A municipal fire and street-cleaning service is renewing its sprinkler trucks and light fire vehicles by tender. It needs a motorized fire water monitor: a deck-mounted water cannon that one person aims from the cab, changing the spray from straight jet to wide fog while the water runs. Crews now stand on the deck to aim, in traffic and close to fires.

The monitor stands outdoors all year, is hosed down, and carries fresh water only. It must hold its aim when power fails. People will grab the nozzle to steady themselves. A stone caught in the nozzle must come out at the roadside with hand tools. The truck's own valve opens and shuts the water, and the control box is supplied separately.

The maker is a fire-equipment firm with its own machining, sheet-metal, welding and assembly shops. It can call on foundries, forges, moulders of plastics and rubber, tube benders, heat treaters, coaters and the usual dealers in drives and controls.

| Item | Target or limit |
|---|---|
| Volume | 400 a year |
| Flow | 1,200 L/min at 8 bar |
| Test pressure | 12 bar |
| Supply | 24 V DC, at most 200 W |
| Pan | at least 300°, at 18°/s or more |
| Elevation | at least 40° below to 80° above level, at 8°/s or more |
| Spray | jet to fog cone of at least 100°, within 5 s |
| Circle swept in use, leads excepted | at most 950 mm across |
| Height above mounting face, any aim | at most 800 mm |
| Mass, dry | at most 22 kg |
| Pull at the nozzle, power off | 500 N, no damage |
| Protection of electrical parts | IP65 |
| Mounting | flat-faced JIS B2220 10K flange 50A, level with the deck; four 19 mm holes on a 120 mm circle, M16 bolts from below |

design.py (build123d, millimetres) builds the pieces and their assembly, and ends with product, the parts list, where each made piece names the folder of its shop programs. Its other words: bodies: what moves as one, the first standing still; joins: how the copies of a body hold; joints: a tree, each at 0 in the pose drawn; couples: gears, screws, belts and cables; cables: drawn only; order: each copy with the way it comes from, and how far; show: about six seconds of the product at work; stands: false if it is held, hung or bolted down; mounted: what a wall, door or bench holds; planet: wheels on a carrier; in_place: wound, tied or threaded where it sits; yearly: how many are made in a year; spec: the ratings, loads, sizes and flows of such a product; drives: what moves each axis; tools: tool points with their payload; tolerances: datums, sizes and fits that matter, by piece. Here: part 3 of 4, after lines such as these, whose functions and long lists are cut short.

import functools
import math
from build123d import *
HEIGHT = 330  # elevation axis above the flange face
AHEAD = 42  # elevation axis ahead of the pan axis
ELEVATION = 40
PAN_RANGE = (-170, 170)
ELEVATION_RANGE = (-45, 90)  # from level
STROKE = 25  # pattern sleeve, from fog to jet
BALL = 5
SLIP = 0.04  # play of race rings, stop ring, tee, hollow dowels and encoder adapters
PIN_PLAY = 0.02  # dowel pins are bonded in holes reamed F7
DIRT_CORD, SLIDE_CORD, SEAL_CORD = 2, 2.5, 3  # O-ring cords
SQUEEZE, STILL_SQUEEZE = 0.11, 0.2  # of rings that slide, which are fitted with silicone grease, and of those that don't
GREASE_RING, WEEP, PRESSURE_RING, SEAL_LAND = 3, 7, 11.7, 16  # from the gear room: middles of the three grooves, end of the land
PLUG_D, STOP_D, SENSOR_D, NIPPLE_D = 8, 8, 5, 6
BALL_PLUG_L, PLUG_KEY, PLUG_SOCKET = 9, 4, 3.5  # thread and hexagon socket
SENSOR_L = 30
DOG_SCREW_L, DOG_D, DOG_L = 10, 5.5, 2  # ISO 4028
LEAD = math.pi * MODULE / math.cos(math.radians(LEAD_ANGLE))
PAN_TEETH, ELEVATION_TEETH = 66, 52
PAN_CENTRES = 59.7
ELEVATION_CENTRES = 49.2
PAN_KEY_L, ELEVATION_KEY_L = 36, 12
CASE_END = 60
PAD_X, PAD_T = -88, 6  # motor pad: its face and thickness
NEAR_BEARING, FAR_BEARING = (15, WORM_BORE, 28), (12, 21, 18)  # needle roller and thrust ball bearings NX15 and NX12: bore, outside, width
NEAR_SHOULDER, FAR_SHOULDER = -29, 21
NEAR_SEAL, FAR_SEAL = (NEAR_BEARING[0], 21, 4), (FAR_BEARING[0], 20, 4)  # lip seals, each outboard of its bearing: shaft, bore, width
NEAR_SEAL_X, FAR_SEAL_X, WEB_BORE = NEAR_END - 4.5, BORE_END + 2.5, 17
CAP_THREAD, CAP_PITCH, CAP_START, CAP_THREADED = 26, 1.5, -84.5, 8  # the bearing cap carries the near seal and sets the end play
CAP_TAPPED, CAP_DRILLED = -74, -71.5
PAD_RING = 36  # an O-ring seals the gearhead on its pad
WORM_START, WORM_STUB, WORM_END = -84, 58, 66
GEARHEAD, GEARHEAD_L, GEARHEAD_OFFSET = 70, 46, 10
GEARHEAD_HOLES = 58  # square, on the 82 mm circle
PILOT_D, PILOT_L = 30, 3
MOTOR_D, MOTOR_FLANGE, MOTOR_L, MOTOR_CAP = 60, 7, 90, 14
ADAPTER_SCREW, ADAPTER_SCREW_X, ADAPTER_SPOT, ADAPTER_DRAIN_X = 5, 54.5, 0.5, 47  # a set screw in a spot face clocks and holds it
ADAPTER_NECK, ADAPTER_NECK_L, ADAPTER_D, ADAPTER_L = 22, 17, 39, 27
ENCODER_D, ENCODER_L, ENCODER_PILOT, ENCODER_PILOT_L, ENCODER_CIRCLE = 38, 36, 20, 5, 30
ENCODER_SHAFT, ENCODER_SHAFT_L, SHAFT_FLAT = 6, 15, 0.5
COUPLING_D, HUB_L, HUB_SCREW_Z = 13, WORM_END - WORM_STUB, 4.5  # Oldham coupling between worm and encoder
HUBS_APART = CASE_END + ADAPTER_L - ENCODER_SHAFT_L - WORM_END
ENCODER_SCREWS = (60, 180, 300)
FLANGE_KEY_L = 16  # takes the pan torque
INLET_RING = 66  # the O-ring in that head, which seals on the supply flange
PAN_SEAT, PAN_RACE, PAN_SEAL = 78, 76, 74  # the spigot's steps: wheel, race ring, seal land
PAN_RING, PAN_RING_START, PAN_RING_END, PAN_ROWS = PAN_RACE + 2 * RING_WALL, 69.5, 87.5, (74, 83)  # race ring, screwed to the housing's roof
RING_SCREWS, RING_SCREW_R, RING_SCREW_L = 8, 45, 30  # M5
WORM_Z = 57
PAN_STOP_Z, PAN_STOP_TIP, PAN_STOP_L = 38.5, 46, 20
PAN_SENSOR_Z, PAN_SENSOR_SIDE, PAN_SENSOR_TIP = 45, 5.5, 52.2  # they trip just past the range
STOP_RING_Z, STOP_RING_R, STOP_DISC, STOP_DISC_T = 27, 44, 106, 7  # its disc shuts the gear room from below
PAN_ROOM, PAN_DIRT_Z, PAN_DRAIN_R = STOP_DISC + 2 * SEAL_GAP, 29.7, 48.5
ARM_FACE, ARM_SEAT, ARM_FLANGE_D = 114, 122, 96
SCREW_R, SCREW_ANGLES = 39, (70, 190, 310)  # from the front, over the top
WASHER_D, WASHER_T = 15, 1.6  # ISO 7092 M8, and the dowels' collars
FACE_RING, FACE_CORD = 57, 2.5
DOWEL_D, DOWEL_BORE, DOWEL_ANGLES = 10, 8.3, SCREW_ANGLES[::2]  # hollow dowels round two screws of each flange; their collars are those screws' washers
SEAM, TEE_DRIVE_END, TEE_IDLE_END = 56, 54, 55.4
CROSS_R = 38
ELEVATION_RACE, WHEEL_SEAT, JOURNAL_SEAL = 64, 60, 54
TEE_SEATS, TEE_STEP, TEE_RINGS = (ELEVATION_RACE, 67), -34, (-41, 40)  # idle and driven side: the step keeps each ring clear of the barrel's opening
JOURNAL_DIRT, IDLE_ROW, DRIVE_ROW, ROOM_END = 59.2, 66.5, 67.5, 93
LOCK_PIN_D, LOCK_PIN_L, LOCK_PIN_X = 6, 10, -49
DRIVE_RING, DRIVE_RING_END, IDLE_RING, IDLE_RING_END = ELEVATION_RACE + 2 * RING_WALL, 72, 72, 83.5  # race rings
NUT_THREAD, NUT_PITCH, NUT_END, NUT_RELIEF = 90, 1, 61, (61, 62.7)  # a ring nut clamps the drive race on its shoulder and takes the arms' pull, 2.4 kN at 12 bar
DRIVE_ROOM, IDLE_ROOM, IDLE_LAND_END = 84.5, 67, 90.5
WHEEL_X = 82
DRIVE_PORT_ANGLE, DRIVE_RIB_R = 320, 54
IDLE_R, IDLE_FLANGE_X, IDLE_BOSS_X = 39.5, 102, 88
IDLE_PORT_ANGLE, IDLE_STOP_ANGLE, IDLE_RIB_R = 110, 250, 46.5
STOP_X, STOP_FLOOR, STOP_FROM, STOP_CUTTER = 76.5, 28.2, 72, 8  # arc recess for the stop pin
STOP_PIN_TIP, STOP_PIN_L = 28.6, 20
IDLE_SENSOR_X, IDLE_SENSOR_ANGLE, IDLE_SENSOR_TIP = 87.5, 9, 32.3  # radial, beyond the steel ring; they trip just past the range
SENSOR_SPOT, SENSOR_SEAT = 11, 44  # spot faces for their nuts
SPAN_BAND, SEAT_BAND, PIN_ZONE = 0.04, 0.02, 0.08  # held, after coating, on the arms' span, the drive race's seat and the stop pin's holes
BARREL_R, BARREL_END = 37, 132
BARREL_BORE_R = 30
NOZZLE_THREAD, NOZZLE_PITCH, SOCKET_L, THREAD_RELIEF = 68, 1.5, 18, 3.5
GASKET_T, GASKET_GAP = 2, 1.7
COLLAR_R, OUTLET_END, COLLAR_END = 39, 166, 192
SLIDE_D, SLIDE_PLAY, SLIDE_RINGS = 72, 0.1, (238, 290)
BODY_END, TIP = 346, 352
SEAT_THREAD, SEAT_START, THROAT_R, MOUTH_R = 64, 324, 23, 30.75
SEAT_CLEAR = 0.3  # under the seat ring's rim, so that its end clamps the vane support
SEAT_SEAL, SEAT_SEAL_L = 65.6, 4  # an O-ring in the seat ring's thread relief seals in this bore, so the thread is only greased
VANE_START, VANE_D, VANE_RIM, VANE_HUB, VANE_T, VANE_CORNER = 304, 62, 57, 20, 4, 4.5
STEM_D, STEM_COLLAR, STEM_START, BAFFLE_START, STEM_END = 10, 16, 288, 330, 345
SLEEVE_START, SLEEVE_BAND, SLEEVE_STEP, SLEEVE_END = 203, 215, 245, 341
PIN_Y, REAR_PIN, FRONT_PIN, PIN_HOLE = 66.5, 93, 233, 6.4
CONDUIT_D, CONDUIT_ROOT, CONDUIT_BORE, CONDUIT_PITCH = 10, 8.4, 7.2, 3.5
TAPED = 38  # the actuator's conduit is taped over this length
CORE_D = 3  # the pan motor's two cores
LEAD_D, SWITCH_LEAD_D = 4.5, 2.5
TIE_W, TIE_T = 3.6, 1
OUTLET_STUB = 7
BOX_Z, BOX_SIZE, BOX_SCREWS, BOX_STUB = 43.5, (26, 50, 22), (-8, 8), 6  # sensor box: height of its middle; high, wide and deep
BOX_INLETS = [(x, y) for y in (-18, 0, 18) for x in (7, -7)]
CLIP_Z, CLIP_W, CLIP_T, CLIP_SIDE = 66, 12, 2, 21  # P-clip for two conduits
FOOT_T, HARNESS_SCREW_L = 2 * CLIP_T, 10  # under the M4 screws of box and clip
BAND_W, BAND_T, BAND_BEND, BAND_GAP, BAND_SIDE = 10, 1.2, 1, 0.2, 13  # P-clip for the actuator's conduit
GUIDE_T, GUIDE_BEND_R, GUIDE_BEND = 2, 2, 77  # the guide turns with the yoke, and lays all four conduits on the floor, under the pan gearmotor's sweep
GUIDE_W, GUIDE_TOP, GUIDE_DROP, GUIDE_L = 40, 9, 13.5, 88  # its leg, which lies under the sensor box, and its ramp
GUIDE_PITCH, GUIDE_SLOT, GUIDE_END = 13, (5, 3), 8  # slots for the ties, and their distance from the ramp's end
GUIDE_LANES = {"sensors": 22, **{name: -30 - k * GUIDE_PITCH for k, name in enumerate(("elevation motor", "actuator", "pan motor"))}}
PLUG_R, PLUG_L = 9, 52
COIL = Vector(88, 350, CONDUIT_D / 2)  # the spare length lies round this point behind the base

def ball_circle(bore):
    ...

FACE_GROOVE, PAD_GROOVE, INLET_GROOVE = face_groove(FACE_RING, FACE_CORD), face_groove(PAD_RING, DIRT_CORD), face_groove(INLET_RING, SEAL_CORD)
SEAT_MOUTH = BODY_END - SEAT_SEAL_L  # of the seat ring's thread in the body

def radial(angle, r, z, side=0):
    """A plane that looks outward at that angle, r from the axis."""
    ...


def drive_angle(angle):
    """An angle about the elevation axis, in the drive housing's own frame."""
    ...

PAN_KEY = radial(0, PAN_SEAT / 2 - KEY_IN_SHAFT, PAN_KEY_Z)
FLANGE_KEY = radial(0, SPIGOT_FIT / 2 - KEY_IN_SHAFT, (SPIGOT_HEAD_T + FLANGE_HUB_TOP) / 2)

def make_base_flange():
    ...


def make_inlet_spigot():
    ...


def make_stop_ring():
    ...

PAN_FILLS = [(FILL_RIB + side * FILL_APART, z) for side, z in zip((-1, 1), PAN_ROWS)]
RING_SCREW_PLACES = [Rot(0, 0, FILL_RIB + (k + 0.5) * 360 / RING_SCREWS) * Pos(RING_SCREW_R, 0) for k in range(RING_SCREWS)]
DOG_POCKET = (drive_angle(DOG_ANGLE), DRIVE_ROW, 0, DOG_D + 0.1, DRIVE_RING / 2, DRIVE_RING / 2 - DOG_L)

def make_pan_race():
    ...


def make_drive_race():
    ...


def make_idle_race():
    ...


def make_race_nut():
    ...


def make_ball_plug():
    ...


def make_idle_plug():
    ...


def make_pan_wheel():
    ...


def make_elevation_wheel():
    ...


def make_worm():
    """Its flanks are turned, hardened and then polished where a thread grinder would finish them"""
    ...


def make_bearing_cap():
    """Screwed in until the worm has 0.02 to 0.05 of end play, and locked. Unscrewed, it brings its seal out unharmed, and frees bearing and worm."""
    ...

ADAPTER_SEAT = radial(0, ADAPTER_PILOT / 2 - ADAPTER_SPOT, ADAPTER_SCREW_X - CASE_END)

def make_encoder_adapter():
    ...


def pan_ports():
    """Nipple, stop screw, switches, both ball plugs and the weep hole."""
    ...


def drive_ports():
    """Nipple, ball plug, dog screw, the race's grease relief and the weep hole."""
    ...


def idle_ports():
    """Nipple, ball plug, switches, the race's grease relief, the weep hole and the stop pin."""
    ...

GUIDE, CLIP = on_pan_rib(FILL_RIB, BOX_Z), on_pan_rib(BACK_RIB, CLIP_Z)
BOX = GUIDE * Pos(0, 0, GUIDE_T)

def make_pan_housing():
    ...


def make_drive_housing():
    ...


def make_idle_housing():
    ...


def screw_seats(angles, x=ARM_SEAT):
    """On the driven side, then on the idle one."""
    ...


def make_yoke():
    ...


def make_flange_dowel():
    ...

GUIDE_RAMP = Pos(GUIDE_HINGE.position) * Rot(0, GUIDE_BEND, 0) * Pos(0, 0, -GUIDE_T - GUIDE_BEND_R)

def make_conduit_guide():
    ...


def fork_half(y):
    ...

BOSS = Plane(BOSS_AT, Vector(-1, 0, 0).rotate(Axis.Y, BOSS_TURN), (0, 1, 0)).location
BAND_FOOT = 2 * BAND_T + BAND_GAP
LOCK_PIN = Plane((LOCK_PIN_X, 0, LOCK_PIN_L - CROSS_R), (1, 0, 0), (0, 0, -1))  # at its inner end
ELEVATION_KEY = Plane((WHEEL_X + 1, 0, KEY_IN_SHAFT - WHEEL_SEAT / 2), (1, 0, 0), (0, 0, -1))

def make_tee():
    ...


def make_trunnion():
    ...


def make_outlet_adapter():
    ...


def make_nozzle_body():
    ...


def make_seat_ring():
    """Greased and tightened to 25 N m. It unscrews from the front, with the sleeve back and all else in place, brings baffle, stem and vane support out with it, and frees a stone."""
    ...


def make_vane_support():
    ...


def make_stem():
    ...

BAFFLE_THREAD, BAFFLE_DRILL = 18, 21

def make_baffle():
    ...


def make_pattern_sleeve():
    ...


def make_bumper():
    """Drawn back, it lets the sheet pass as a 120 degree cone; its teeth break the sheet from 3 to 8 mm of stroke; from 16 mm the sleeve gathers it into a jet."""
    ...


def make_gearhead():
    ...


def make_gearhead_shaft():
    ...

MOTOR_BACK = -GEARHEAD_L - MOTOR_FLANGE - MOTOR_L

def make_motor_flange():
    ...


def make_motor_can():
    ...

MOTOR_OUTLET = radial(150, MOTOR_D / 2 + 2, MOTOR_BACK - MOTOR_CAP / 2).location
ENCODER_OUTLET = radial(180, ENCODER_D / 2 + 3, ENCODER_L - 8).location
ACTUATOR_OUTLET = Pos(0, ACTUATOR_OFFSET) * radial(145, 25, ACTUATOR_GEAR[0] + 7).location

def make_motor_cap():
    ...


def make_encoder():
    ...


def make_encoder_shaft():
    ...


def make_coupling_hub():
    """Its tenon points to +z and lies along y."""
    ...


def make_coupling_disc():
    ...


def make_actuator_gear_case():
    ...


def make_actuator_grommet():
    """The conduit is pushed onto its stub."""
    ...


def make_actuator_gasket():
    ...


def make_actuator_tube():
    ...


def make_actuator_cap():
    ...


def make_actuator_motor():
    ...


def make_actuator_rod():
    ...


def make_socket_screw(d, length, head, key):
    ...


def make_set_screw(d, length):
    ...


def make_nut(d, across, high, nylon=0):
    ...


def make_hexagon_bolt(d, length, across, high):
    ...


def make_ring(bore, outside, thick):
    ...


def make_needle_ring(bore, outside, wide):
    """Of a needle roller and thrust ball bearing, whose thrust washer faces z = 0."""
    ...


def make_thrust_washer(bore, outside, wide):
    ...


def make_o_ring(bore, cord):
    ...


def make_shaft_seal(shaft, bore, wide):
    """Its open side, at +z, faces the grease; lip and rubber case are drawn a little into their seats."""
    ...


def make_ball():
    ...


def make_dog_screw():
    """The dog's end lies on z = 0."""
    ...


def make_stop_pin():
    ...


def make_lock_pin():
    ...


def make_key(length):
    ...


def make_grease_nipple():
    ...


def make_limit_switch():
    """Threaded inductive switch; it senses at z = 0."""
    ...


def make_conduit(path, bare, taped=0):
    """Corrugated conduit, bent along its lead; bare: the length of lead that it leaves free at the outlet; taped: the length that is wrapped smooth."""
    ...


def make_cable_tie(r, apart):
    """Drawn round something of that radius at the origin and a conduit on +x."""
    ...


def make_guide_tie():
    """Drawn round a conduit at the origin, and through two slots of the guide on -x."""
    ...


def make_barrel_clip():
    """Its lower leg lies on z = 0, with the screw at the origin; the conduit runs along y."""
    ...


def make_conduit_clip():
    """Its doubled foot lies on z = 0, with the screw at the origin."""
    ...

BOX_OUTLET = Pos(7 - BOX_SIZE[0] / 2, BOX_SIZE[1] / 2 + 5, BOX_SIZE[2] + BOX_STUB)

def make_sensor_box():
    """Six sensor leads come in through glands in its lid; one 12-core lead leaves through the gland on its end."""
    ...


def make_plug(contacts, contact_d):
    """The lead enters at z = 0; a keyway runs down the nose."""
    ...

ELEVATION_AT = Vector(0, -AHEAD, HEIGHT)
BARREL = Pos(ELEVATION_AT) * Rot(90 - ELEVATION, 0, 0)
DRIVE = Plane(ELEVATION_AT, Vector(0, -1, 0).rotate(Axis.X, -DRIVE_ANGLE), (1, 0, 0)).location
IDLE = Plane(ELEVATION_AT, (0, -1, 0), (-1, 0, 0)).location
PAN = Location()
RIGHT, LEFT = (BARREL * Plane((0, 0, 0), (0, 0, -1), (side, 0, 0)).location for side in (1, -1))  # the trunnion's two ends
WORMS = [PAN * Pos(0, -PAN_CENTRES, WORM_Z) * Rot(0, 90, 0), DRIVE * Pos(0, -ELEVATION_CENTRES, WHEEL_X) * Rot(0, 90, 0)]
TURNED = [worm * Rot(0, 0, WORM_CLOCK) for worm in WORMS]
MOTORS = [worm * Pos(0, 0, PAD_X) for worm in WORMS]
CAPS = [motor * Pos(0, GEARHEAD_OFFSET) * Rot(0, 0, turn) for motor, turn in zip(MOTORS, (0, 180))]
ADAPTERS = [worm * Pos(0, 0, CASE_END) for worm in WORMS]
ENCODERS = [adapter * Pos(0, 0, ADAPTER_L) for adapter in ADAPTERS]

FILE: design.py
MOTOR_SCREWS = [motor * Pos(i * GEARHEAD_HOLES / 2, GEARHEAD_OFFSET + j * GEARHEAD_HOLES / 2) for motor in MOTORS for i in (-1, 1) for j in (-1, 1)]
ACTUATOR = BARREL * Pos(0, PIN_Y, REAR_PIN)
PINS = [BARREL * Pos(0, PIN_Y, pin) * Rot(0, 90, 0) for pin in (REAR_PIN, FRONT_PIN)]
CHEEK = fork_half(PIN_Y - 6)
FLIP = Rot(180, 0, 0)
ROWS = [*[(PAN, PAN_RACE, z, angle) for angle, z in PAN_FILLS], (DRIVE, ELEVATION_RACE, DRIVE_ROW, drive_angle(DRIVE_PORT_ANGLE)), (IDLE, ELEVATION_RACE, IDLE_ROW, IDLE_PORT_ANGLE)]
ENCODER_SHAFTS = [place * Pos(0, 0, CASE_END + ADAPTER_L) * Rot(0, 0, 90) for place in TURNED]
HUBS = [hub for place, shaft in zip(TURNED, ENCODER_SHAFTS) for hub in (place * Pos(0, 0, WORM_STUB), shaft * Pos(0, 0, HUB_L - ENCODER_SHAFT_L) * FLIP)]


def ball_turns(bore):
    """Each ball's angle from its filling hole, the farthest first."""
    count = int(2 * math.pi * ball_circle(bore) / (BALL + 0.1))
    return sorted(((k * 360 / count + 180) % 360 - 180 for k in range(count)), key=abs, reverse=True)


def at_port(frame, port, r):
    return frame * radial(port[0], r, port[1], port[2]).location


NIPPLES = [at_port(frame, port, port[4] + 0.12) for frame, port in ((PAN, pan_ports()[0]), (DRIVE, drive_ports()[0]), (IDLE, idle_ports()[0]))]
PLUG_SEATS = [frame * radial(angle, (ring - SLIP) / 2, z).location for (frame, _, z, angle), ring in zip(ROWS, (PAN_RING, PAN_RING, DRIVE_RING, IDLE_RING))]
DOG_SCREW = at_port(DRIVE, DOG_POCKET, DOG_POCKET[5])
STOP_PIN = at_port(IDLE, idle_ports()[-1], STOP_PIN_TIP)
SWITCH_PORTS = [(PAN, port, PAN_SENSOR_TIP, port[4] + 0.1) for port in pan_ports()[2:4]] + [(IDLE, port, IDLE_SENSOR_TIP, SENSOR_SEAT) for port in idle_ports()[2:4]]
SWITCHES = [at_port(frame, port, tip) for frame, port, tip, _ in SWITCH_PORTS]
SWITCH_NUTS = [at_port(frame, port, seat) for frame, port, _, seat in SWITCH_PORTS]
stretched = lambda bore, cord, squeeze=SQUEEZE: (int(bore - 2 * (1 - squeeze) * cord), cord)
RING_SIZES = {"Pan dirt ring": (STOP_DISC, DIRT_CORD), "Pan grease ring": (PAN_SEAL, DIRT_CORD), "Pan pressure ring": (PAN_SEAL, SEAL_CORD),
              "Journal dirt ring": stretched(ELEVATION_RACE, DIRT_CORD), "Journal grease ring": (JOURNAL_SEAL, DIRT_CORD), "Journal pressure ring": (JOURNAL_SEAL, SEAL_CORD),
              "Tee idle ring": stretched(TEE_SEATS[0], DIRT_CORD, STILL_SQUEEZE), "Tee drive ring": stretched(TEE_SEATS[1], DIRT_CORD, STILL_SQUEEZE),
              "Sleeve ring": stretched(SLIDE_D, SLIDE_CORD), "Flange ring": (FACE_RING, FACE_CORD),
              "Pad ring": (PAD_RING, DIRT_CORD), "Inlet ring": (INLET_RING, SEAL_CORD), "Seat seal": stretched(SEAT_SEAL, SLIDE_CORD, STILL_SQUEEZE)}


def route(outlet, *points):
    """A lead's way from the outlet of its unit."""
    return Edge.make_spline([outlet.position, *[Vector(p) for p in points]])


TWIN_APART, NECK_APART, MOTOR_APART = CONDUIT_D + 0.4, 22.5, (MOTOR_D + CONDUIT_D) / 2 + 0.4
TWIN_TIE = Plane((-68, 8, 99), (-3, 1, 0), (1, 3, -0.3)).location  # round both pan conduits
NECK_TIE = Plane((CASE_END + 7, -PAN_CENTRES, WORM_Z), (0, -1, 5), (1, 0, 0)).location  # round the adapter's neck and the encoder's conduit
MOTOR_TIE = MOTORS[1] * Pos(0, GEARHEAD_OFFSET, MOTOR_BACK + 15) * Rot(0, 0, -90)  # round the elevation motor and its encoder's conduit
GUIDE_TIES = {name: GUIDE * GUIDE_RAMP * Pos(GUIDE_END - GUIDE_L, lane, GUIDE_T + CONDUIT_D / 2 + 0.1) * Rot(0, -90, 0) for name, lane in GUIDE_LANES.items()}
BARREL_CLIP = BARREL * BOSS * Pos(-BAND_SIDE, 0, BAND_T + CONDUIT_D / 2) * Rot(90, 0, 0)  # the conduit's way through it
tied = lambda tie, x, way: [(tie * Pos(x, 0, way * z)).position for z in (-5, 5)]
PAN_MOTOR_ROUTE = route(CAPS[0] * MOTOR_OUTLET, (-226, -28, 94), (-205, -25, 98), (-140, -20, 100), (-102, -14, 100), *tied(TWIN_TIE, TWIN_APART, 1), (-73, 42, 96), (-65, 70, 93),
                        (-46, 96, 90), (-18, 112, 81), (8, 119, 61), (30, 123, 36), *[(GUIDE_TIES["pan motor"] * Pos(x, 0, z)).position for x, z in ((0.6, -14), (0, -5), (0, 0), (0, 7))])
PAN_ENCODER_ROUTE = route(ENCODERS[0] * ENCODER_OUTLET, (107, -59, 88), (94, -60, 89), *tied(NECK_TIE, NECK_APART, -1), (42, -65, 81), (10, -63, 87), (-23, -58, 93), (-51, -39, 97), (-67, -15, 99),
                          *tied(TWIN_TIE, 0, 1), (-58, 38, 93), (-46, 72, 78))
ACTUATOR_ROUTE = route(ACTUATOR * ACTUATOR_OUTLET, *[(ACTUATOR * ACTUATOR_OUTLET * Pos(0, 0, z)).position for z in (OUTLET_STUB / 2, OUTLET_STUB)], *[(BARREL * Pos(p)).position for p in (
    (-37, 133, 108), (-46, 147, 99), (-36, 161, 90), (-14, 168, 93), (14, 177, 104), (38, 175, 118), (48, 150, 126), (49, 110, 124), (43, 73, 107), (32, 59, 85))],
                       *[(BARREL_CLIP * Pos(0, 0, z)).position for z in (-9, -4, 0, 4, 9)], *[(BARREL * Pos(p)).position for p in ((10, 60, 35), (5, 64, 6), (5, 60, -36))])
COIL_RADII = {"sensors": 107, "elevation motor": 92, "actuator": 80, "pan motor": 68}
PLUG_PLACES = {name: Plane((COIL.X - COIL_RADII[name] - out, COIL.Y - ahead, PLUG_R), (1, 0, 0), (0, -1, 0)).location
               for name, out, ahead in (("sensors", 34, 75), ("elevation motor", 25, 118), ("actuator", 7, 45), ("pan motor", -1, 62))}
POWER_PLUGS = {"Power plug": ("pan motor", 2), "Elevation plug": ("elevation motor", 3), "Actuator plug": ("actuator", 4)}  # lead and contacts: no two fit the same socket

if __name__ == "__main__":
    rings = {name: make_o_ring(*size) for name, size in RING_SIZES.items()}
    worm, bearing_cap, adapter, ball, plug = make_worm(), make_bearing_cap(), make_encoder_adapter(), make_ball(), make_ball_plug()
    near_seal, far_seal, hub, coupling_disc = make_shaft_seal(*NEAR_SEAL), make_shaft_seal(*FAR_SEAL), make_coupling_hub(), make_coupling_disc()
    gearhead, shaft, motor_flange, can, cap = make_gearhead(), make_gearhead_shaft(), make_motor_flange(), make_motor_can(), make_motor_cap()
    encoder, encoder_shaft, nipple, switch = make_encoder(), make_encoder_shaft(), make_grease_nipple(), make_limit_switch()
    near_inner, near_outer = make_thrust_washer(*NEAR_BEARING), make_needle_ring(*NEAR_BEARING)
    far_inner, far_outer = make_thrust_washer(*FAR_BEARING), make_needle_ring(*FAR_BEARING)
    flange_screw, motor_screw, encoder_screw = make_socket_screw(8, 25, 13, 6), make_socket_screw(5, 75, 8.5, 4), make_socket_screw(3, 16, 5.5, 2.5)
    motor_nut, switch_nut, pin_nut = make_nut(5, 8, 4.7, 1.5), make_nut(5, 7, 2.5), make_nut(6, 10, 5.2, 1.8)

    ring_screw, harness_screw, box_screw = make_socket_screw(5, RING_SCREW_L, 8.5, 4), make_socket_screw(4, HARNESS_SCREW_L, 7, 3), make_socket_screw(4, HARNESS_SCREW_L + GUIDE_T, 7, 3)
    shaft_screw, adapter_screw = make_set_screw(3, 4), make_set_screw(ADAPTER_SCREW, 6)
    motor_washer, flange_washer, dowel, guide_tie = make_ring(5.3, 10, 1), make_ring(8.4, WASHER_D, WASHER_T), make_flange_dowel(), make_guide_tie()
    pin_bolt, pin_washer = make_hexagon_bolt(6, 45, 10, 4), make_ring(6.4, 12, 1.6)
    gasket = make_ring(2 * BARREL_BORE_R, NOZZLE_THREAD - 1, GASKET_T)
    power_plugs = {name: PLUG_PLACES[lead] * make_plug(contacts, 2.5) for name, (lead, contacts) in POWER_PLUGS.items()}
    assembly = Compound(children=[
        PAN * make_base_flange(),  # Base flange-1
        PAN * make_inlet_spigot(),  # Inlet spigot-1
        FLANGE_KEY.location * make_key(FLANGE_KEY_L),  # Flange key-1
        Pos(0, 0, SEAL_CORD / 2) * rings["Inlet ring"],  # Inlet ring-1
        Pos(0, 0, WORM_Z) * make_pan_wheel(),  # Pan wheel-1
        Pos(0, 0, STOP_RING_Z) * make_stop_ring(),  # Stop ring-1
        PAN_KEY.location * make_key(PAN_KEY_L),  # Pan key-1
        Pos(0, 0, PAN_DIRT_Z) * rings["Pan dirt ring"],  # Pan dirt ring-1
        Pos(0, 0, PAN_RING_END + GREASE_RING) * rings["Pan grease ring"],  # Pan grease ring-1
        Pos(0, 0, PAN_RING_END + PRESSURE_RING) * rings["Pan pressure ring"],  # Pan pressure ring-1
        PAN * make_pan_housing(),  # Pan housing-1
        PAN * make_yoke(),  # Yoke-1
        DRIVE * make_drive_housing(),  # Drive housing-1
        IDLE * make_idle_housing(),  # Idle housing-1
        *[frame * Rot(0, 0, angle + turn) * Pos(ball_circle(bore), 0, z) * ball for frame, bore, z, angle in ROWS for turn in ball_turns(bore)],  # Ball
        PAN * make_pan_race(),  # Pan race-1
        *[place * Pos(0, 0, PAN_RING_START) * FLIP * ring_screw for place in RING_SCREW_PLACES],  # Race screw
        DRIVE * make_drive_race(),  # Drive race-1
        DRIVE * make_race_nut(),  # Race nut-1
        IDLE * make_idle_race(),  # Idle race-1
        *[place * plug for place in PLUG_SEATS[:3]],  # Ball plug
        PLUG_SEATS[3] * make_idle_plug(),  # Idle plug-1
        DOG_SCREW * make_dog_screw(),  # Dog screw-1
        at_port(PAN, pan_ports()[1], PAN_STOP_TIP + PAN_STOP_L) * make_set_screw(STOP_D, PAN_STOP_L),  # Stop screw-1
        STOP_PIN * make_stop_pin(),  # Stop pin-1
        *[place * nipple for place in NIPPLES],  # Grease nipple
        *[place * switch for place in SWITCHES],  # Limit switch
        *[place * switch_nut for place in SWITCH_NUTS],  # Switch nut
        *[frame * Pos(0, 0, ARM_FACE - FACE_GROOVE[2] / 2) * rings["Flange ring"] for frame in (DRIVE, IDLE)],  # Flange ring
        *[place * dowel for place in screw_seats(DOWEL_ANGLES)],  # Flange dowel
        *[place * flange_washer for place in screw_seats(SCREW_ANGLES[1:2])],  # Flange washer
        *[place * flange_screw for place in screw_seats(SCREW_ANGLES, ARM_SEAT + WASHER_T)],  # Flange screw
        *[place * worm for place in TURNED],  # Worm
        *[place * Pos(0, 0, NEAR_SHOULDER) * FLIP * near_inner for place in WORMS],  # Near bearing inner
        *[place * Pos(0, 0, NEAR_SHOULDER) * FLIP * near_outer for place in WORMS],  # Near bearing outer
        *[place * Pos(0, 0, FAR_SHOULDER) * far_inner for place in WORMS],  # Far bearing inner
        *[place * Pos(0, 0, FAR_SHOULDER) * far_outer for place in WORMS],  # Far bearing outer
        *[place * Pos(0, 0, NEAR_SEAL_X) * near_seal for place in WORMS],  # Near shaft seal
        *[place * Pos(0, 0, FAR_SEAL_X + FAR_SEAL[2]) * FLIP * far_seal for place in WORMS],  # Far shaft seal
        *[place * bearing_cap for place in WORMS],  # Bearing cap
        *[place * Pos(0, 0, PAD_GROOVE[2] / 2) * rings["Pad ring"] for place in MOTORS],  # Pad ring
        MOTORS[0] * gearhead,  # Pan gearhead-1
        TURNED[0] * Pos(0, 0, PAD_X) * shaft,  # Pan gearhead shaft-1
        MOTORS[0] * motor_flange,  # Pan motor flange-1
        MOTORS[0] * can,  # Pan motor-1
        CAPS[0] * cap,  # Pan motor cap-1
        MOTORS[1] * gearhead,  # Elevation gearhead-1
        TURNED[1] * Pos(0, 0, PAD_X) * shaft,  # Elevation gearhead shaft-1
        MOTORS[1] * motor_flange,  # Elevation motor flange-1
        MOTORS[1] * can,  # Elevation motor-1
        CAPS[1] * cap,  # Elevation motor cap-1
        *[place * Pos(0, 0, -GEARHEAD_L - MOTOR_FLANGE) * FLIP * motor_screw for place in MOTOR_SCREWS],  # Motor screw
        *[place * Pos(0, 0, PAD_T) * motor_washer for place in MOTOR_SCREWS],  # Motor washer
        *[place * Pos(0, 0, PAD_T + 1) * motor_nut for place in MOTOR_SCREWS],  # Motor nut
        *[place * adapter for place in ADAPTERS],  # Encoder adapter
        *[place * encoder for place in ENCODERS],  # Encoder
        *[place * encoder_shaft for place in ENCODER_SHAFTS],  # Encoder shaft
        *[place * Rot(0, 0, a) * Pos(ENCODER_CIRCLE / 2, 0, ADAPTER_NECK_L) * FLIP * encoder_screw for place in ADAPTERS for a in ENCODER_SCREWS],  # Encoder screw
        *[place * hub for place in HUBS],  # Coupling hub
        *[place * Pos(0, 0, WORM_END + HUBS_APART / 2) * coupling_disc for place in TURNED],  # Coupling disc
        *[place * radial(0, ENCODER_SHAFT / 2 - SHAFT_FLAT + 4, HUB_SCREW_Z).location * shaft_screw for place in HUBS],  # Shaft set screw
        *[place * ADAPTER_SEAT.offset(6).location * adapter_screw for place in ADAPTERS],  # Adapter screw
        BARREL * make_tee(),  # Tee-1
        BARREL * make_trunnion(),  # Trunnion-1
        BARREL * LOCK_PIN.location * make_lock_pin(),  # Lock pin-1
        BARREL * ELEVATION_KEY.location * make_key(ELEVATION_KEY_L),  # Elevation key-1
        RIGHT * Pos(0, 0, WHEEL_X) * make_elevation_wheel(),  # Elevation wheel-1
        *[frame * Pos(0, 0, JOURNAL_DIRT) * rings["Journal dirt ring"] for frame in (RIGHT, LEFT)],  # Journal dirt ring
        *[frame * Pos(0, 0, ROOM_END + GREASE_RING) * rings["Journal grease ring"] for frame in (DRIVE, IDLE)],  # Journal grease ring
        *[frame * Pos(0, 0, ROOM_END + PRESSURE_RING) * rings["Journal pressure ring"] for frame in (DRIVE, IDLE)],  # Journal pressure ring
        RIGHT * Pos(0, 0, TEE_RINGS[0]) * rings["Tee idle ring"],  # Tee idle ring-1
        RIGHT * Pos(0, 0, TEE_RINGS[1]) * rings["Tee drive ring"],  # Tee drive ring-1
        *[BARREL * Pos(0, 0, face - SOCKET_L - (GASKET_T - GASKET_GAP) / 2) * gasket for face in (BARREL_END, OUTLET_END)],  # Nozzle gasket
        BARREL * make_outlet_adapter(),  # Outlet adapter-1
        BARREL * make_nozzle_body(),  # Nozzle body-1
        *[BARREL * Pos(0, 0, z) * rings["Sleeve ring"] for z in SLIDE_RINGS],  # Sleeve ring
        BARREL * make_vane_support(),  # Vane support-1
        BARREL * make_stem(),  # Stem-1
        BARREL * Pos(0, 0, VANE_START) * FLIP * make_nut(STEM_D, 16, 8.4, 3),  # Stem nut-1
        BARREL * make_seat_ring(),  # Seat ring-1
        BARREL * Pos(0, 0, BODY_END + SEAT_CLEAR - THREAD_RELIEF / 2) * rings["Seat seal"],  # Seat seal-1
        BARREL * make_baffle(),  # Baffle-1
        BARREL * make_pattern_sleeve(),  # Pattern sleeve-1
        BARREL * make_bumper(),  # Bumper-1
        ACTUATOR * make_actuator_gear_case(),  # Actuator gear case-1
        ACTUATOR * ACTUATOR_OUTLET * make_actuator_grommet(),  # Actuator grommet-1
        ACTUATOR * make_actuator_gasket(),  # Actuator gasket-1
        ACTUATOR * make_actuator_tube(),  # Actuator tube-1
        ACTUATOR * make_actuator_cap(),  # Actuator cap-1
        ACTUATOR * make_actuator_motor(),  # Actuator motor-1
        ACTUATOR * make_actuator_rod(),  # Actuator rod-1
        *[pin * FLIP * Pos(0, 0, CHEEK + 1.6) * pin_bolt for pin in PINS],  # Actuator bolt
        *[pin * side * Pos(0, 0, CHEEK) * pin_washer for pin in PINS for side in (FLIP, Location())],  # Actuator washer
        *[pin * Pos(0, 0, CHEEK + 1.6) * pin_nut for pin in PINS],  # Actuator nut
        make_conduit(PAN_MOTOR_ROUTE, 10),  # Motor conduit-1
        make_conduit(PAN_ENCODER_ROUTE, 7),  # Encoder conduit-1
        make_conduit(ACTUATOR_ROUTE, 0.5, TAPED),  # Actuator conduit-1
        TWIN_TIE * make_cable_tie(CONDUIT_D / 2 + 0.1, TWIN_APART),  # Conduit tie-1
        NECK_TIE * make_cable_tie(ADAPTER_NECK / 2 + 0.05, NECK_APART),  # Neck tie-1
        MOTOR_TIE * make_cable_tie(MOTOR_D / 2 + 0.05, MOTOR_APART),  # Motor tie-1
        GUIDE * make_conduit_guide(),  # Conduit guide-1
        *[place * guide_tie for place in GUIDE_TIES.values()],  # Guide tie
        BOX * make_sensor_box(),  # Sensor box-1
        CLIP * make_conduit_clip(),  # Conduit clip-1
        BARREL * BOSS * make_barrel_clip(),  # Barrel clip-1
        *[BOX * Pos(0, y, FOOT_T) * box_screw for y in BOX_SCREWS],  # Box screw
        *[place * harness_screw for place in (CLIP * Pos(0, 0, FOOT_T), BARREL * BOSS * Pos(0, 0, BAND_FOOT))],  # Harness screw
        power_plugs["Power plug"],  # Power plug-1
        power_plugs["Elevation plug"],  # Elevation plug-1
        power_plugs["Actuator plug"],  # Actuator plug-1
        PLUG_PLACES["sensors"] * make_plug(12, 1),  # Signal plug-1
    ])


# ---- The product
def copies(name, *numbers):
    return [f"{name}-{n}" for n in numbers]


def world(place, *point):
    return [round(v, 3) for v in (place * Pos(*point)).position]


def way(place, *direction):
    return [round(v, 6) for v in (place * Pos(*direction)).position - place.position]


def put(names, place=PAN, direction=(0, 0, 1), travel=40, **more):
    return {"put": names if isinstance(names, list) else [names], "from": way(place, *direction), "travel": travel, **more}


def thread(male, d, pitch, start, end):
    return {"male": male, "d": d, "pitch": pitch, "from": list(start), "to": list(end)}


def axial_thread(male, d, pitch, start, end):
    return thread(male, d, pitch, (0, 0, start), (0, 0, end))


def cap_thread(centres, z):
    return thread(False, CAP_THREAD, CAP_PITCH, (PAD_X + PILOT_L, -centres, z), (CAP_TAPPED, -centres, z))


def made(name, material, finish, **more):
    return {name: {"folder": name.lower().replace(" ", "_"), "material": material, "finish": finish, **more}}


def bought(name, sold_as, finish, material=None, grams=None, **more):
    return {name: {"bought": sold_as, "finish": finish, **({"material": material} if material else {}), **({"grams": grams} if grams else {}), **more}}


def gearmotor(axis, ratio, cap):
    unit = f"DC gear motor 70 mm, 24 V, 60 W, 3.4 A, {3000 / ratio:.0f} rpm, IP65"
    return (bought(f"{axis} gearhead", unit, "#3d4143 paint", "aluminium", 620) | bought(f"{axis} gearhead shaft", unit, "bright steel", "steel", 30)
            | bought(f"{axis} motor flange", unit, "#a9adb0 paint", "aluminium", 90) | bought(f"{axis} motor", unit, "#46484c paint", "steel", 1150) | bought(f"{axis} motor cap", unit, cap, "aluminium", 90))


def ball_row(row):
    """Each ball goes in at the filling hole and is pushed round the race; the plug follows."""
    frame, bore, z, angle = ROWS[row]
    out = frame * radial(angle, 0, z).location
    turn = lambda a: {"turn": {"at": world(frame, 0, 0, z), "axis": way(frame, 0, 0, 1), "angle": round(-a, 3)}} if a else {}
    return [*[put(name, out, travel=40, **turn(a)) for name, a in zip(BALLS[row], ball_turns(bore))], put(PLUGS[row], out, travel=30)]


def drive_steps(k, axis):
    """Worm, bearing and the cap with its seal go in from the motor's side. The encoder is screwed to its adapter on the bench, and its hub plugs into the coupling."""
    worm, n, back = WORMS[k], k + 1, (0, 0, -1)
    four, three = range(4 * k + 1, 4 * k + 5), range(3 * k + 1, 3 * k + 4)
    hub = lambda i, way: [put(f"Coupling hub-{i + 1}", worm, way, 15), put(f"Shaft set screw-{i + 1}", HUBS[i], OUT, 10)]
    return [put(f"Worm-{n}", worm, back, 175, lead=LEAD, at=world(worm, 0, 0, 0)), put([f"Near bearing inner-{n}", f"Near bearing outer-{n}"], worm, back, 70),
            {"group": f"{axis} cap", "steps": [{"put": [f"Bearing cap-{n}"]}, put(f"Near shaft seal-{n}", worm, travel=10)]}, put(f"@{axis} cap", worm, back),
            put(f"Pad ring-{n}", worm, back, 10), put([f"{axis} {part}-1" for part in MOTOR_PARTS], worm, back),
            put(copies("Motor screw", *four), worm, back, 80), *[{"put": copies(name, *four), "path": [way(worm, 0, 0, 17), way(worm, 0, -90, 0)]} for name in ("Motor washer", "Motor nut")],
            put(f"Far shaft seal-{n}", worm), *hub(2 * k, UP), put(f"Coupling disc-{n}", worm, travel=10),
            {"group": f"{axis} encoder", "steps": [{"put": [f"Encoder-{n}", f"Encoder shaft-{n}"]}, *hub(2 * k + 1, back), put(f"Encoder adapter-{n}", worm, back, 25), put(copies("Encoder screw", *three), worm, back, 18)]},
            put(f"@{axis} encoder", worm, travel=35), put(f"Adapter screw-{n}", worm, OUT, 12)]


def far_bearing(k):
    return put([f"Far bearing inner-{k + 1}", f"Far bearing outer-{k + 1}"], WORMS[k], (0, 0, -1), 140)


def turning_with_worm(n, axis):
    return [f"Worm-{n}", f"Near bearing inner-{n}", f"Far bearing inner-{n}", f"{axis} gearhead shaft-1", f"Encoder shaft-{n}", f"Coupling disc-{n}",
            *copies("Coupling hub", 2 * n - 1, 2 * n), *copies("Shaft set screw", 2 * n - 1, 2 * n)]


COUNTS = [len(ball_turns(row[1])) for row in ROWS]
BALLS = [copies("Ball", *range(sum(COUNTS[:k]) + 1, sum(COUNTS[:k + 1]) + 1)) for k in range(len(ROWS))]
PLUGS = [*copies("Ball plug", 1, 2, 3), "Idle plug-1"]
RACE_SCREWS = copies("Race screw", *range(1, RING_SCREWS + 1))
LOCKED = {"Pan housing-1": [*PLUGS[:2], *RACE_SCREWS, "Stop screw-1", "Adapter screw-1", "Bearing cap-1"],
          "Drive housing-1": [PLUGS[2], "Dog screw-1", "Race nut-1", "Adapter screw-2", "Bearing cap-2", *copies("Flange screw", 1, 2, 3)], "Idle housing-1": [PLUGS[3], *copies("Flange screw", 4, 5, 6)],
          **{f"Coupling hub-{n}": [f"Shaft set screw-{n}"] for n in (1, 2, 3, 4)},
          **{f"Encoder-{n}": copies("Encoder screw", *range(3 * n - 2, 3 * n + 1)) for n in (1, 2)},
          "Tee-1": ["Outlet adapter-1"], "Outlet adapter-1": ["Nozzle body-1"], "Baffle-1": ["Stem-1"]}
LANE_TIES = copies("Guide tie", 1, 2, 3, 4)
CABLE_PLUGS = [f"{name}-1" for name in (*POWER_PLUGS, "Signal plug")]
MOTOR_PARTS = ("gearhead", "gearhead shaft", "motor flange", "motor", "motor cap")
ACTUATOR_FIXED = [f"Actuator {part}-1" for part in ("gear case", "grommet", "gasket", "tube", "cap", "motor")]
ACTUATOR_UNIT = f"electric linear actuator 24 V, 750 N, 6 mm/s, 1.5 A, stroke {STROKE}, with end switches, IP65"
ENCODER_UNIT = "incremental shaft encoder 38 mm, 24 V, 600 pulses, IP65"
CAST, BAR, BRONZE, WHITE = "aluminium A356", "aluminium 6061-T6", "phosphor bronze", "#ecebe4 paint"  # the castings come in T6, and are hard anodised under their paint, waterways and ring grooves too
STAINLESS, HARD_STAINLESS = "stainless steel 304", "stainless steel 420"  # 420 as X46Cr13, which hardens to 55 HRC; the monitor runs on fresh water and drains through its inlet
RACE_STEEL, BEARING_STEEL = "stainless steel 440C", "bearing steel 100Cr6"  # of the balls, and of the worms' bearings, which lie in grease between the seals
NEAR_UNIT, FAR_UNIT = ("needle roller and thrust ball bearing NX{0}, {0} x {1} x {2}".format(*size) for size in (NEAR_BEARING, FAR_BEARING))
NOZZLE_IN = SOCKET_L - GASKET_GAP
UP, OUT, BACK = (0, 0, 1), (1, 0, 0), (0, 0, -1)

CONDUIT_UNIT = "slit corrugated conduit 10 mm, PA6, cut to length"
TIE_UNIT = "cable tie 3.6 x 140, PA6"


def along(body, path):
    steps = math.ceil(path.length / 15)
    return [[body, [round(v, 2) for v in path @ (k / steps)], [round(v, 3) for v in path % (k / steps)]] for k in range(steps + 1)]


def leaving(body, outlet):
    return [body, world(outlet, 0, 0, 0), way(outlet, *UP)]


def spare(name, start):
    """Slack for panning: it comes in over the outer turns, and lies on the floor from the angle start to the plug; a second turn lies on top."""
    lift = lambda a: (2 * PLUG_R + 1) * min(1, max(0, -45 - a) / 90)
    turn = [Pos(COIL) * Rot(0, 0, a) * Pos(COIL_RADII[name], 0, lift(a)) for a in range(start, 181, 45)]
    over = ["base", [COIL.X + COIL_RADII[name] - 48, COIL.Y - 105, 28], [0.1, 1, 0]]
    return [over, *[["base", world(p, 0, 0, 0), way(p, 0, 1, 0)] for p in turn], leaving("base", PLUG_PLACES[name])]


def cable(d, through, finish="black rubber"):
    return {"d": d, "finish": finish, "through": through}


def guided(name):
    """Through its tie on the guide, and off the ramp's end onto the floor."""
    tie = GUIDE_TIES[name]
    return [leaving("yoke", tie * Pos(0, 0, -TIE_W)), leaving("yoke", tie * Pos(0, 0, GUIDE_END)), ["yoke", [*world(tie, 0, 0, 45)[:2], CONDUIT_D / 2], [0.6, 0.8, 0]]]


def core(through, side):
    """One of two that lie side by side."""
    return [[body, [round(v, 2) for v in Vector(at) + Vector(heading).cross(Vector(UP)).normalized() * side * CORE_D / 2], heading] for body, at, heading in through]


def harness():
    """Each lead from its unit to its plug or to the sensor box."""
    clipped = lambda side: [["yoke", world(CLIP, x, CLIP_SIDE + side * CONDUIT_D / 2, CONDUIT_D + CLIP_T), way(CLIP, -1, 0, 0)] for x in (CLIP_W, -CLIP_W / 2)]
    inlets = [["yoke", world(BOX, *inlet, BOX_SIZE[2] + BOX_STUB), way(BOX, *BACK)] for inlet in BOX_INLETS]
    fixed, free = along("yoke", PAN_MOTOR_ROUTE), guided("pan motor")[-1:] + spare("pan motor", -405)
    cables = [cable(CORE_D, core(fixed + free, 1), "#c0281e plastic"), cable(CORE_D, core(fixed + free, -1)), cable(CONDUIT_D, fixed[-1:] + free)]
    bight = [["yoke", [0, 140, 290], [0, 0.7, -0.7]], ["yoke", [0, 160, 200], [0, -0.3, -0.95]]]  # it pays out 70 mm when the barrel is lowered
    for fixed, free in ((along("yoke", PAN_ENCODER_ROUTE), [["yoke", [-12, 142, 66], [0.7, 0.7, -0.1]], ["yoke", [50, 150, 58], [0.7, -0.7, -0.1]], inlets[0]]),
                        (along("barrel", ACTUATOR_ROUTE), [*bight, *clipped(-1), *guided("actuator"), *spare("actuator", -405)])):
        cables += [cable(LEAD_D, fixed + free), cable(CONDUIT_D, fixed[-1:] + free)]
    cables.append(cable(CONDUIT_D, [leaving("yoke", CAPS[1] * MOTOR_OUTLET), *clipped(1), *guided("elevation motor"), *spare("elevation motor", -45)]))
    down = [["yoke", [128, -55, 425], [0, 0.85, -0.5]], ["yoke", [95, 75, 345], [-0.25, 0.7, -0.65]], ["yoke", world(MOTOR_TIE, MOTOR_APART, 0, 0), way(MOTOR_TIE, *BACK)], ["yoke", [72, 230, 140], [0, -0.1, -1]], ["yoke", [105, 130, 62], [0.2, -0.95, -0.25]]]
    cables.append(cable(CONDUIT_D, [leaving("yoke", ENCODERS[1] * ENCODER_OUTLET), *down, inlets[4]]))
    paired = [["yoke", [-85, 0, 240], [0.15, 0.75, -0.65]], ["yoke", [-50, 85, 170], [0.5, 0.5, -0.7]], ["yoke", [55, 125, 75], [0.7, -0.1, -0.7]]]  # the elevation switches share a conduit
    for k, (switch, inlet) in enumerate(zip(SWITCHES, (1, 3, 2, 5))):
        cables.append(cable(SWITCH_LEAD_D, [leaving("yoke", switch * Pos(0, 0, SENSOR_L)), *paired * (k > 1), inlets[inlet]]))
    return [*cables, cable(CONDUIT_D, paired), cable(CONDUIT_D, [leaving("yoke", BOX * BOX_OUTLET), *guided("sensors"), *spare("sensors", -405)])]


def stop_pin_hole(r):
    return {"at": world(radial(IDLE_STOP_ANGLE, r, STOP_X).location, 0, 0, 0), "d": STOP_D + PIN_PLAY, "position": PIN_ZONE}


product = {
    "name": "Electric twin-waterway water monitor",
    "yearly": 400,
    "pieces": {
        **made("Base flange", STAINLESS, "stainless steel"),
        **made("Inlet spigot", HARD_STAINLESS, "stainless steel"),
        **made("Trunnion", HARD_STAINLESS, "stainless steel"),
        **made("Pan race", HARD_STAINLESS, "stainless steel"),
        **made("Drive race", HARD_STAINLESS, "stainless steel"),
        **made("Race nut", BAR, WHITE, threads=[axial_thread(True, NUT_THREAD, NUT_PITCH, SEAM, NUT_END)]),  # only its outer face is painted
        **made("Idle race", HARD_STAINLESS, "stainless steel"),
        **made("Ball plug", STAINLESS, "blackened steel", threads=[axial_thread(True, PLUG_D, 1.25, 0, BALL_PLUG_L)]),
        **made("Idle plug", STAINLESS, "blackened steel", threads=[axial_thread(True, PLUG_D, 1.25, 0, BALL_PLUG_L)]),
        **made("Stop ring", STAINLESS, "stainless steel"),
        **made("Pan wheel", BRONZE, "bronze"),
        **made("Elevation wheel", BRONZE, "bronze"),
        **made("Worm", HARD_STAINLESS, "stainless steel"),
        **made("Bearing cap", BAR, "aluminium", threads=[axial_thread(True, CAP_THREAD, CAP_PITCH, CAP_START, CAP_START + CAP_THREADED)]),
        **made("Flange dowel", STAINLESS, "stainless steel"),
        **made("Conduit guide", STAINLESS, "stainless steel"),
        **made("Encoder adapter", BAR, WHITE),
        **made("Pan housing", CAST, WHITE, threads=[cap_thread(PAN_CENTRES, WORM_Z)]),
        **made("Drive housing", CAST, WHITE, threads=[cap_thread(ELEVATION_CENTRES, WHEEL_X), axial_thread(False, NUT_THREAD, NUT_PITCH, SEAM, NUT_RELIEF[0])]),
        **made("Idle housing", CAST, WHITE),
        **made("Yoke", CAST, WHITE),
        **made("Tee", CAST, WHITE, threads=[axial_thread(False, NOZZLE_THREAD, NOZZLE_PITCH, BARREL_END - SOCKET_L + 4, BARREL_END)]),
        **made("Outlet adapter", BAR, WHITE, threads=[axial_thread(True, NOZZLE_THREAD, NOZZLE_PITCH, BARREL_END - NOZZLE_IN, BARREL_END - THREAD_RELIEF), axial_thread(False, NOZZLE_THREAD, NOZZLE_PITCH, OUTLET_END - SOCKET_L + 4, OUTLET_END)]),
        **made("Nozzle body", BAR, "#151515 anodised", threads=[axial_thread(True, NOZZLE_THREAD, NOZZLE_PITCH, OUTLET_END - NOZZLE_IN, OUTLET_END - THREAD_RELIEF), axial_thread(False, SEAT_THREAD, NOZZLE_PITCH, SEAT_START + 1, SEAT_MOUTH)]),
        **made("Seat ring", BAR, "aluminium", threads=[axial_thread(True, SEAT_THREAD, NOZZLE_PITCH, SEAT_START, BODY_END + SEAT_CLEAR - THREAD_RELIEF)]),
        **made("Vane support", BAR, "aluminium"),
        **made("Stem", STAINLESS, "stainless steel", threads=[axial_thread(True, STEM_D, 1.5, STEM_START, VANE_START + 4), axial_thread(True, STEM_D, 1.5, BAFFLE_START + 3, STEM_END)]),
        **made("Baffle", STAINLESS, "stainless steel", threads=[axial_thread(False, STEM_D, 1.5, BAFFLE_START, BAFFLE_START + BAFFLE_THREAD)]),
        **made("Pattern sleeve", CAST, WHITE),
        **made("Bumper", "rubber EPDM", "black rubber"),
        **gearmotor("Pan", 12.5, "#a9adb0 paint"),
        **gearmotor("Elevation", 36, "#2c2e30 paint"),
        **bought("Encoder", ENCODER_UNIT, "black plastic", "aluminium and plastic", 90, threads=[thread(False, 3, 0.5, *[world(Rot(0, 0, a), ENCODER_CIRCLE / 2, 0, z) for z in (0, 8)]) for a in ENCODER_SCREWS]),
        **bought("Encoder shaft", ENCODER_UNIT, "stainless steel", STAINLESS, 8),
        **bought("Coupling hub", f"Oldham coupling hub {COUPLING_D}, bore 6, aluminium", "aluminium", "aluminium", 2.3, threads=[thread(False, 3, 0.5, (ENCODER_SHAFT / 2, 0, HUB_SCREW_Z), (COUPLING_D / 2, 0, HUB_SCREW_Z))]),
        **bought("Coupling disc", f"Oldham coupling disc {COUPLING_D}, acetal", "black plastic", "acetal (POM)", 0.8),
        **{f"{end} shaft seal": {"bought": "rotary shaft seal {} x {} x {}, type A, nbr".format(*size), "finish": "black rubber", "material": "rubber NBR", "grams": 2} for end, size in (("Near", NEAR_SEAL), ("Far", FAR_SEAL))},
        **bought("Actuator gear case", ACTUATOR_UNIT, "#a4a5ad paint", "zinc", 280),
        **bought("Actuator grommet", ACTUATOR_UNIT, "black plastic", "PA6", 1),
        **bought("Actuator gasket", ACTUATOR_UNIT, "black rubber", "rubber NBR", 1),
        **bought("Actuator tube", ACTUATOR_UNIT, "#b9bbba paint", "aluminium", 110),
        **bought("Actuator cap", ACTUATOR_UNIT, "black plastic", "PA6", 12),
        **bought("Actuator motor", ACTUATOR_UNIT, "zinc steel", "steel", 260),
        **bought("Actuator rod", ACTUATOR_UNIT, "aluminium", "aluminium", 70),
        **bought("Limit switch", "inductive proximity switch M5, 24 V, PNP, 1.5 mm, IP67", "stainless steel", STAINLESS, 4, threads=[axial_thread(True, SENSOR_D, 0.5, 0, SENSOR_L)]),
        **bought("Switch nut", "lock nut M5x0.5 of the proximity switch", "stainless steel", STAINLESS, 0.5, threads=[axial_thread(False, SENSOR_D, 0.5, 0, 2.5)]),
        **bought("Near bearing inner", NEAR_UNIT, "ground steel", BEARING_STEEL, 6), **bought("Near bearing outer", NEAR_UNIT, "ground steel", BEARING_STEEL, 42),
        **bought("Far bearing inner", FAR_UNIT, "ground steel", BEARING_STEEL, 5), **bought("Far bearing outer", FAR_UNIT, "ground steel", BEARING_STEEL, 22),
        **bought("Ball", f"BALL {BALL}", "stainless steel", RACE_STEEL),
        **bought("Race screw", f"ISO4762 M5x{RING_SCREW_L}", "stainless steel", STAINLESS), **bought("Stop screw", f"ISO4026 M8x{PAN_STOP_L}", "stainless steel", STAINLESS),
        **bought("Dog screw", "dog-point set screw M8 x 10, ISO 4028, stainless A2, blackened", "blackened steel", STAINLESS, 2.6, threads=[axial_thread(True, PLUG_D, 1.25, DOG_L, DOG_SCREW_L)]),

        **bought("Shaft set screw", "ISO4026 M3x4", "blackened steel"), **bought("Adapter screw", f"ISO4026 M{ADAPTER_SCREW}x6", "stainless steel", STAINLESS),
        **bought("Flange washer", f"small washer M8, 8.4 x {WASHER_D} x {WASHER_T}, ISO 7092, stainless A2", "stainless steel", STAINLESS, 1.5),
        **bought("Stop pin", f"hardened dowel pin {STOP_D} m6 x {STOP_PIN_L}, steel, ISO 8734", "ground steel", "hardened steel, 60 HRC", 7.89),
        **bought("Lock pin", f"ISO2338 {LOCK_PIN_D}x{LOCK_PIN_L}", "stainless steel", STAINLESS),
        **bought("Pan key", f"parallel key DIN6885 A 5 x 5 x {PAN_KEY_L}, stainless", "stainless steel", STAINLESS, 6.9),
        **bought("Flange key", f"parallel key DIN6885 A 5 x 5 x {FLANGE_KEY_L}, stainless", "stainless steel", STAINLESS, 2.9),
        **bought("Elevation key", f"parallel key DIN6885 A 5 x 5 x {ELEVATION_KEY_L}, stainless", "stainless steel", STAINLESS, 2.14),
        **bought("Grease nipple", "brass grease nipple, thread M6, cone head", "brass", "brass", 3.1, threads=[axial_thread(True, NIPPLE_D, 1, -5.5, 0)]),
        **{name: {"bought": f"ORING {bore}x{cord}", "finish": "black rubber", "material": "rubber NBR"} for name, (bore, cord) in RING_SIZES.items()},
        **bought("Nozzle gasket", "flat gasket 60 x 67 x 2, EPDM", "black rubber", "rubber EPDM", 1.7),
        **bought("Flange screw", "ISO4762 M8x25", "stainless steel"), **bought("Motor screw", "ISO4762 M5x75", "blackened steel"), **bought("Motor nut", "ISO7040 M5", "zinc steel"),
        **bought("Motor washer", "ISO7089 M5", "blackened steel"), **bought("Harness screw", f"ISO4762 M4x{HARNESS_SCREW_L}", "stainless steel", STAINLESS),
        **bought("Box screw", f"ISO4762 M4x{HARNESS_SCREW_L + GUIDE_T}", "stainless steel", STAINLESS),
        **bought("Encoder screw", "ISO4762 M3x16", "blackened steel"), **bought("Stem nut", "ISO7040 M10", "stainless steel", STAINLESS),
        **bought("Actuator bolt", "ISO4017 M6x45", "blackened steel"), **bought("Actuator washer", "ISO7089 M6", "blackened steel"), **bought("Actuator nut", "ISO7040 M6", "blackened steel"),
        **bought("Motor conduit", CONDUIT_UNIT, "black plastic", "PA6", 10, flexible=True), **bought("Encoder conduit", CONDUIT_UNIT, "black plastic", "PA6", 8, flexible=True),
        **bought("Actuator conduit", CONDUIT_UNIT, "black plastic", "PA6", 9, flexible=True),
        **bought("Conduit tie", TIE_UNIT, "white plastic", "PA6", 0.5, flexible=True), **bought("Neck tie", TIE_UNIT, "white plastic", "PA6", 0.6, flexible=True),
        **bought("Motor tie", "cable tie 3.6 x 300, PA6", "black plastic", "PA6", 1.1, flexible=True), **bought("Guide tie", TIE_UNIT, "black plastic", "PA6", 0.4, flexible=True),
        **bought("Barrel clip", "nylon P-clip 10 mm, 10 wide, M4, black", "black plastic", "PA6", 0.85, flexible=True),
        **bought("Sensor box", "sensor junction box, 6 inlets, 12-core outlet, 24 V, IP67", "black plastic", "PA6", 35), **bought("Conduit clip", "P-clip 20, PA6", "black plastic", "PA6", 2),
        **{name: {"bought": f"keyed cable plug M16, {contacts} contacts, 10 A, IP67", "finish": "black plastic", "material": "PA6", "grams": 16} for name, (_, contacts) in POWER_PLUGS.items()},
        **bought("Signal plug", "keyed cable plug M16, 12 contacts, 2 A, IP67", "black plastic", "PA6", 16),
    },
    "bodies": {
        "base": ["Base flange-1", "Inlet spigot-1", "Flange key-1", "Inlet ring-1", "Pan wheel-1", "Stop ring-1", "Pan key-1", *CABLE_PLUGS],
        "yoke": ["Pan housing-1", "Yoke-1", "Drive housing-1", "Idle housing-1", "Pan race-1", "Drive race-1", "Race nut-1", "Idle race-1", *sum(BALLS, []), *PLUGS, *RACE_SCREWS,
                 "Pan dirt ring-1", "Pan grease ring-1", "Pan pressure ring-1", "Dog screw-1", "Stop screw-1", "Stop pin-1", *copies("Grease nipple", 1, 2, 3),
                 "Sensor box-1", "Conduit clip-1", "Harness screw-1", "Conduit guide-1", *LANE_TIES, *copies("Flange dowel", 1, 2, 3, 4), *copies("Motor washer", *range(1, 9)),
                 *copies("Limit switch", 1, 2, 3, 4), *copies("Switch nut", 1, 2, 3, 4), *copies("Flange screw", *range(1, 7)), *copies("Encoder screw", *range(1, 7)),
                 *copies("Motor screw", *range(1, 9)), *copies("Motor nut", *range(1, 9)), "Motor conduit-1", "Encoder conduit-1", "Conduit tie-1", "Neck tie-1", "Motor tie-1",
                 *[f"{name}-{n}" for name in ("Flange ring", "Journal grease ring", "Journal pressure ring", "Near bearing outer", "Far bearing outer", "Near shaft seal", "Far shaft seal",
                                            "Bearing cap", "Pad ring", "Encoder adapter", "Adapter screw", "Encoder", "Flange washer", "Box screw") for n in (1, 2)],
                 *[f"{axis} {part}-1" for axis in ("Pan", "Elevation") for part in MOTOR_PARTS if part != "gearhead shaft"]],
        "pan worm": turning_with_worm(1, "Pan"),
        "elevation worm": turning_with_worm(2, "Elevation"),
        "barrel": ["Tee-1", "Trunnion-1", "Lock pin-1", "Elevation wheel-1", "Elevation key-1", *copies("Journal dirt ring", 1, 2), "Tee idle ring-1", "Tee drive ring-1",
                   *copies("Nozzle gasket", 1, 2), "Outlet adapter-1", "Nozzle body-1",
                   *copies("Sleeve ring", 1, 2), "Vane support-1", "Stem-1", "Stem nut-1", "Seat ring-1", "Seat seal-1", "Baffle-1", *ACTUATOR_FIXED, "Actuator bolt-1", *copies("Actuator washer", 1, 2), "Actuator nut-1",
                   "Actuator conduit-1", "Barrel clip-1", "Harness screw-2"],
        "sleeve": ["Pattern sleeve-1", "Bumper-1", "Actuator rod-1", "Actuator bolt-2", *copies("Actuator washer", 3, 4), "Actuator nut-2"],
    },
    "joins": [
        ["Yoke-1", "Pan housing-1", "weld"],  # TIG fillet on the collar
        ["Base flange-1", "Inlet spigot-1", "press"], ["Pan wheel-1", "Inlet spigot-1", "press"], ["Elevation wheel-1", "Trunnion-1", "press"],  # shrunk on
        ["Inlet ring-1", "Inlet spigot-1", "press"],  # stretched onto its groove's inner wall, so that it stays in until the flange is bolted down
        ["Tee-1", "Trunnion-1", "glue"],  # slid on with slow retaining compound, turned until the pin drops in
        *[[f"Far shaft seal-{n}", f"{axis} housing-1", "press"] for n, axis in ((1, "Pan"), (2, "Drive"))], *[[f"Near shaft seal-{n}", f"Bearing cap-{n}", "press"] for n in (1, 2)],
        ["Far bearing outer-1", "Pan housing-1", "glue"], ["Far bearing outer-2", "Drive housing-1", "glue"],  # retaining compound
        ["Idle race-1", "Idle housing-1", "glue"], ["Stop ring-1", "Inlet spigot-1", "glue"], ["Lock pin-1", "Tee-1", "glue"], ["Stop pin-1", "Idle housing-1", "glue"],  # retaining compound
        *[[screw, nut, "glue"] for nut, screws in LOCKED.items() for screw in screws],  # removable thread locker, which seals too
        ["Bumper-1", "Pattern sleeve-1", "glue"],  # stretched over the barb and bonded
        ["Actuator conduit-1", "Actuator grommet-1", "press"], ["Motor tie-1", "Elevation motor-1", "tie"],
        ["Neck tie-1", "Encoder adapter-1", "tie"], ["Neck tie-1", "Encoder conduit-1", "tie"], ["Conduit tie-1", "Encoder conduit-1", "tie"], ["Conduit tie-1", "Motor conduit-1", "tie"],
        *[[tie, "Conduit guide-1", "tie"] for tie in LANE_TIES], [LANE_TIES[3], "Motor conduit-1", "tie"], ["Barrel clip-1", "Actuator conduit-1", "clamp"],
    ],
    # From each arm's face to its race ring: both rings must stand over the trunnion's grooves when the last row is fed.
    "tolerances": {
        "Yoke": {"features": [{"at": [-ARM_FACE, -AHEAD, HEIGHT - SCREW_R], "place": SPAN_BAND}]},
        "Drive housing": {"datums": [[SCREW_R, 0, ARM_FACE], [0, 0, DRIVE_ROW], [ADAPTER_SCREW_X, -ELEVATION_CENTRES, WHEEL_X]],
                          "features": [{"at": [(DRIVE_RING + DRIVE_ROOM) / 4, 0, DRIVE_RING_END], "place": SEAT_BAND}]},
        "Drive race": {"features": [{"at": [CROSS_R, 0, DRIVE_RING_END], "place": SEAT_BAND}]},
        "Idle housing": {"features": [stop_pin_hole(IDLE_R)]},
        "Idle race": {"features": [stop_pin_hole((IDLE_RING + ELEVATION_RACE) / 4)]},
    },
    "joints": [
        {"name": "pan", "type": "hinge", "on": "base", "moves": "yoke", "at": [0, 0, WORM_Z], "axis": [0, 0, 1], "range": list(PAN_RANGE)},
        {"name": "elevation", "type": "hinge", "on": "yoke", "moves": "barrel", "at": list(ELEVATION_AT), "axis": [-1, 0, 0], "range": [a - ELEVATION for a in ELEVATION_RANGE]},
        {"name": "pattern", "type": "slide", "on": "barrel", "moves": "sleeve", "at": world(BARREL, 0, 0, SLEEVE_STEP), "axis": way(BARREL, *UP), "range": [0, STROKE]},
        *[{"name": name, "type": "hinge", "on": "yoke", "moves": name, "at": world(worm, 0, 0, 0), "axis": way(worm, *UP)} for name, worm in zip(("pan worm", "elevation worm"), WORMS)],
    ],
    "couples": [
        {"follows": "pan worm", "drive": "pan", "ratio": PAN_TEETH, "between": ["Worm-1", "Pan wheel-1"], "planet": True},
        {"follows": "elevation worm", "drive": "elevation", "ratio": ELEVATION_TEETH, "between": ["Worm-2", "Elevation wheel-1"]},
    ],
    # Motor 0.19 N m; pan x 12.5 x 0.8 x 66 x 0.42 = 53 N m at 22 deg/s; elevation x 36 x 0.73 x 52 x 0.42 = 109 N m at 9.6 deg/s. The controller's current limits set the peaks.
    "drives": [
        {"joint": "pan", "by": ["Pan gearhead-1", "Pan gearhead shaft-1"], "rated": 45, "peak": 53, "speed": 22},
        {"joint": "elevation", "by": ["Elevation gearhead-1", "Elevation gearhead shaft-1"], "rated": 90, "peak": 100, "speed": 9.6},
        {"joint": "pattern", "by": ["Actuator tube-1", "Actuator rod-1"], "rated": 750, "peak": 750, "speed": 6},
    ],
    "tools": [{"on": "Baffle-1", "at": world(BARREL, 0, 0, TIP), "payload_kg": 1}],
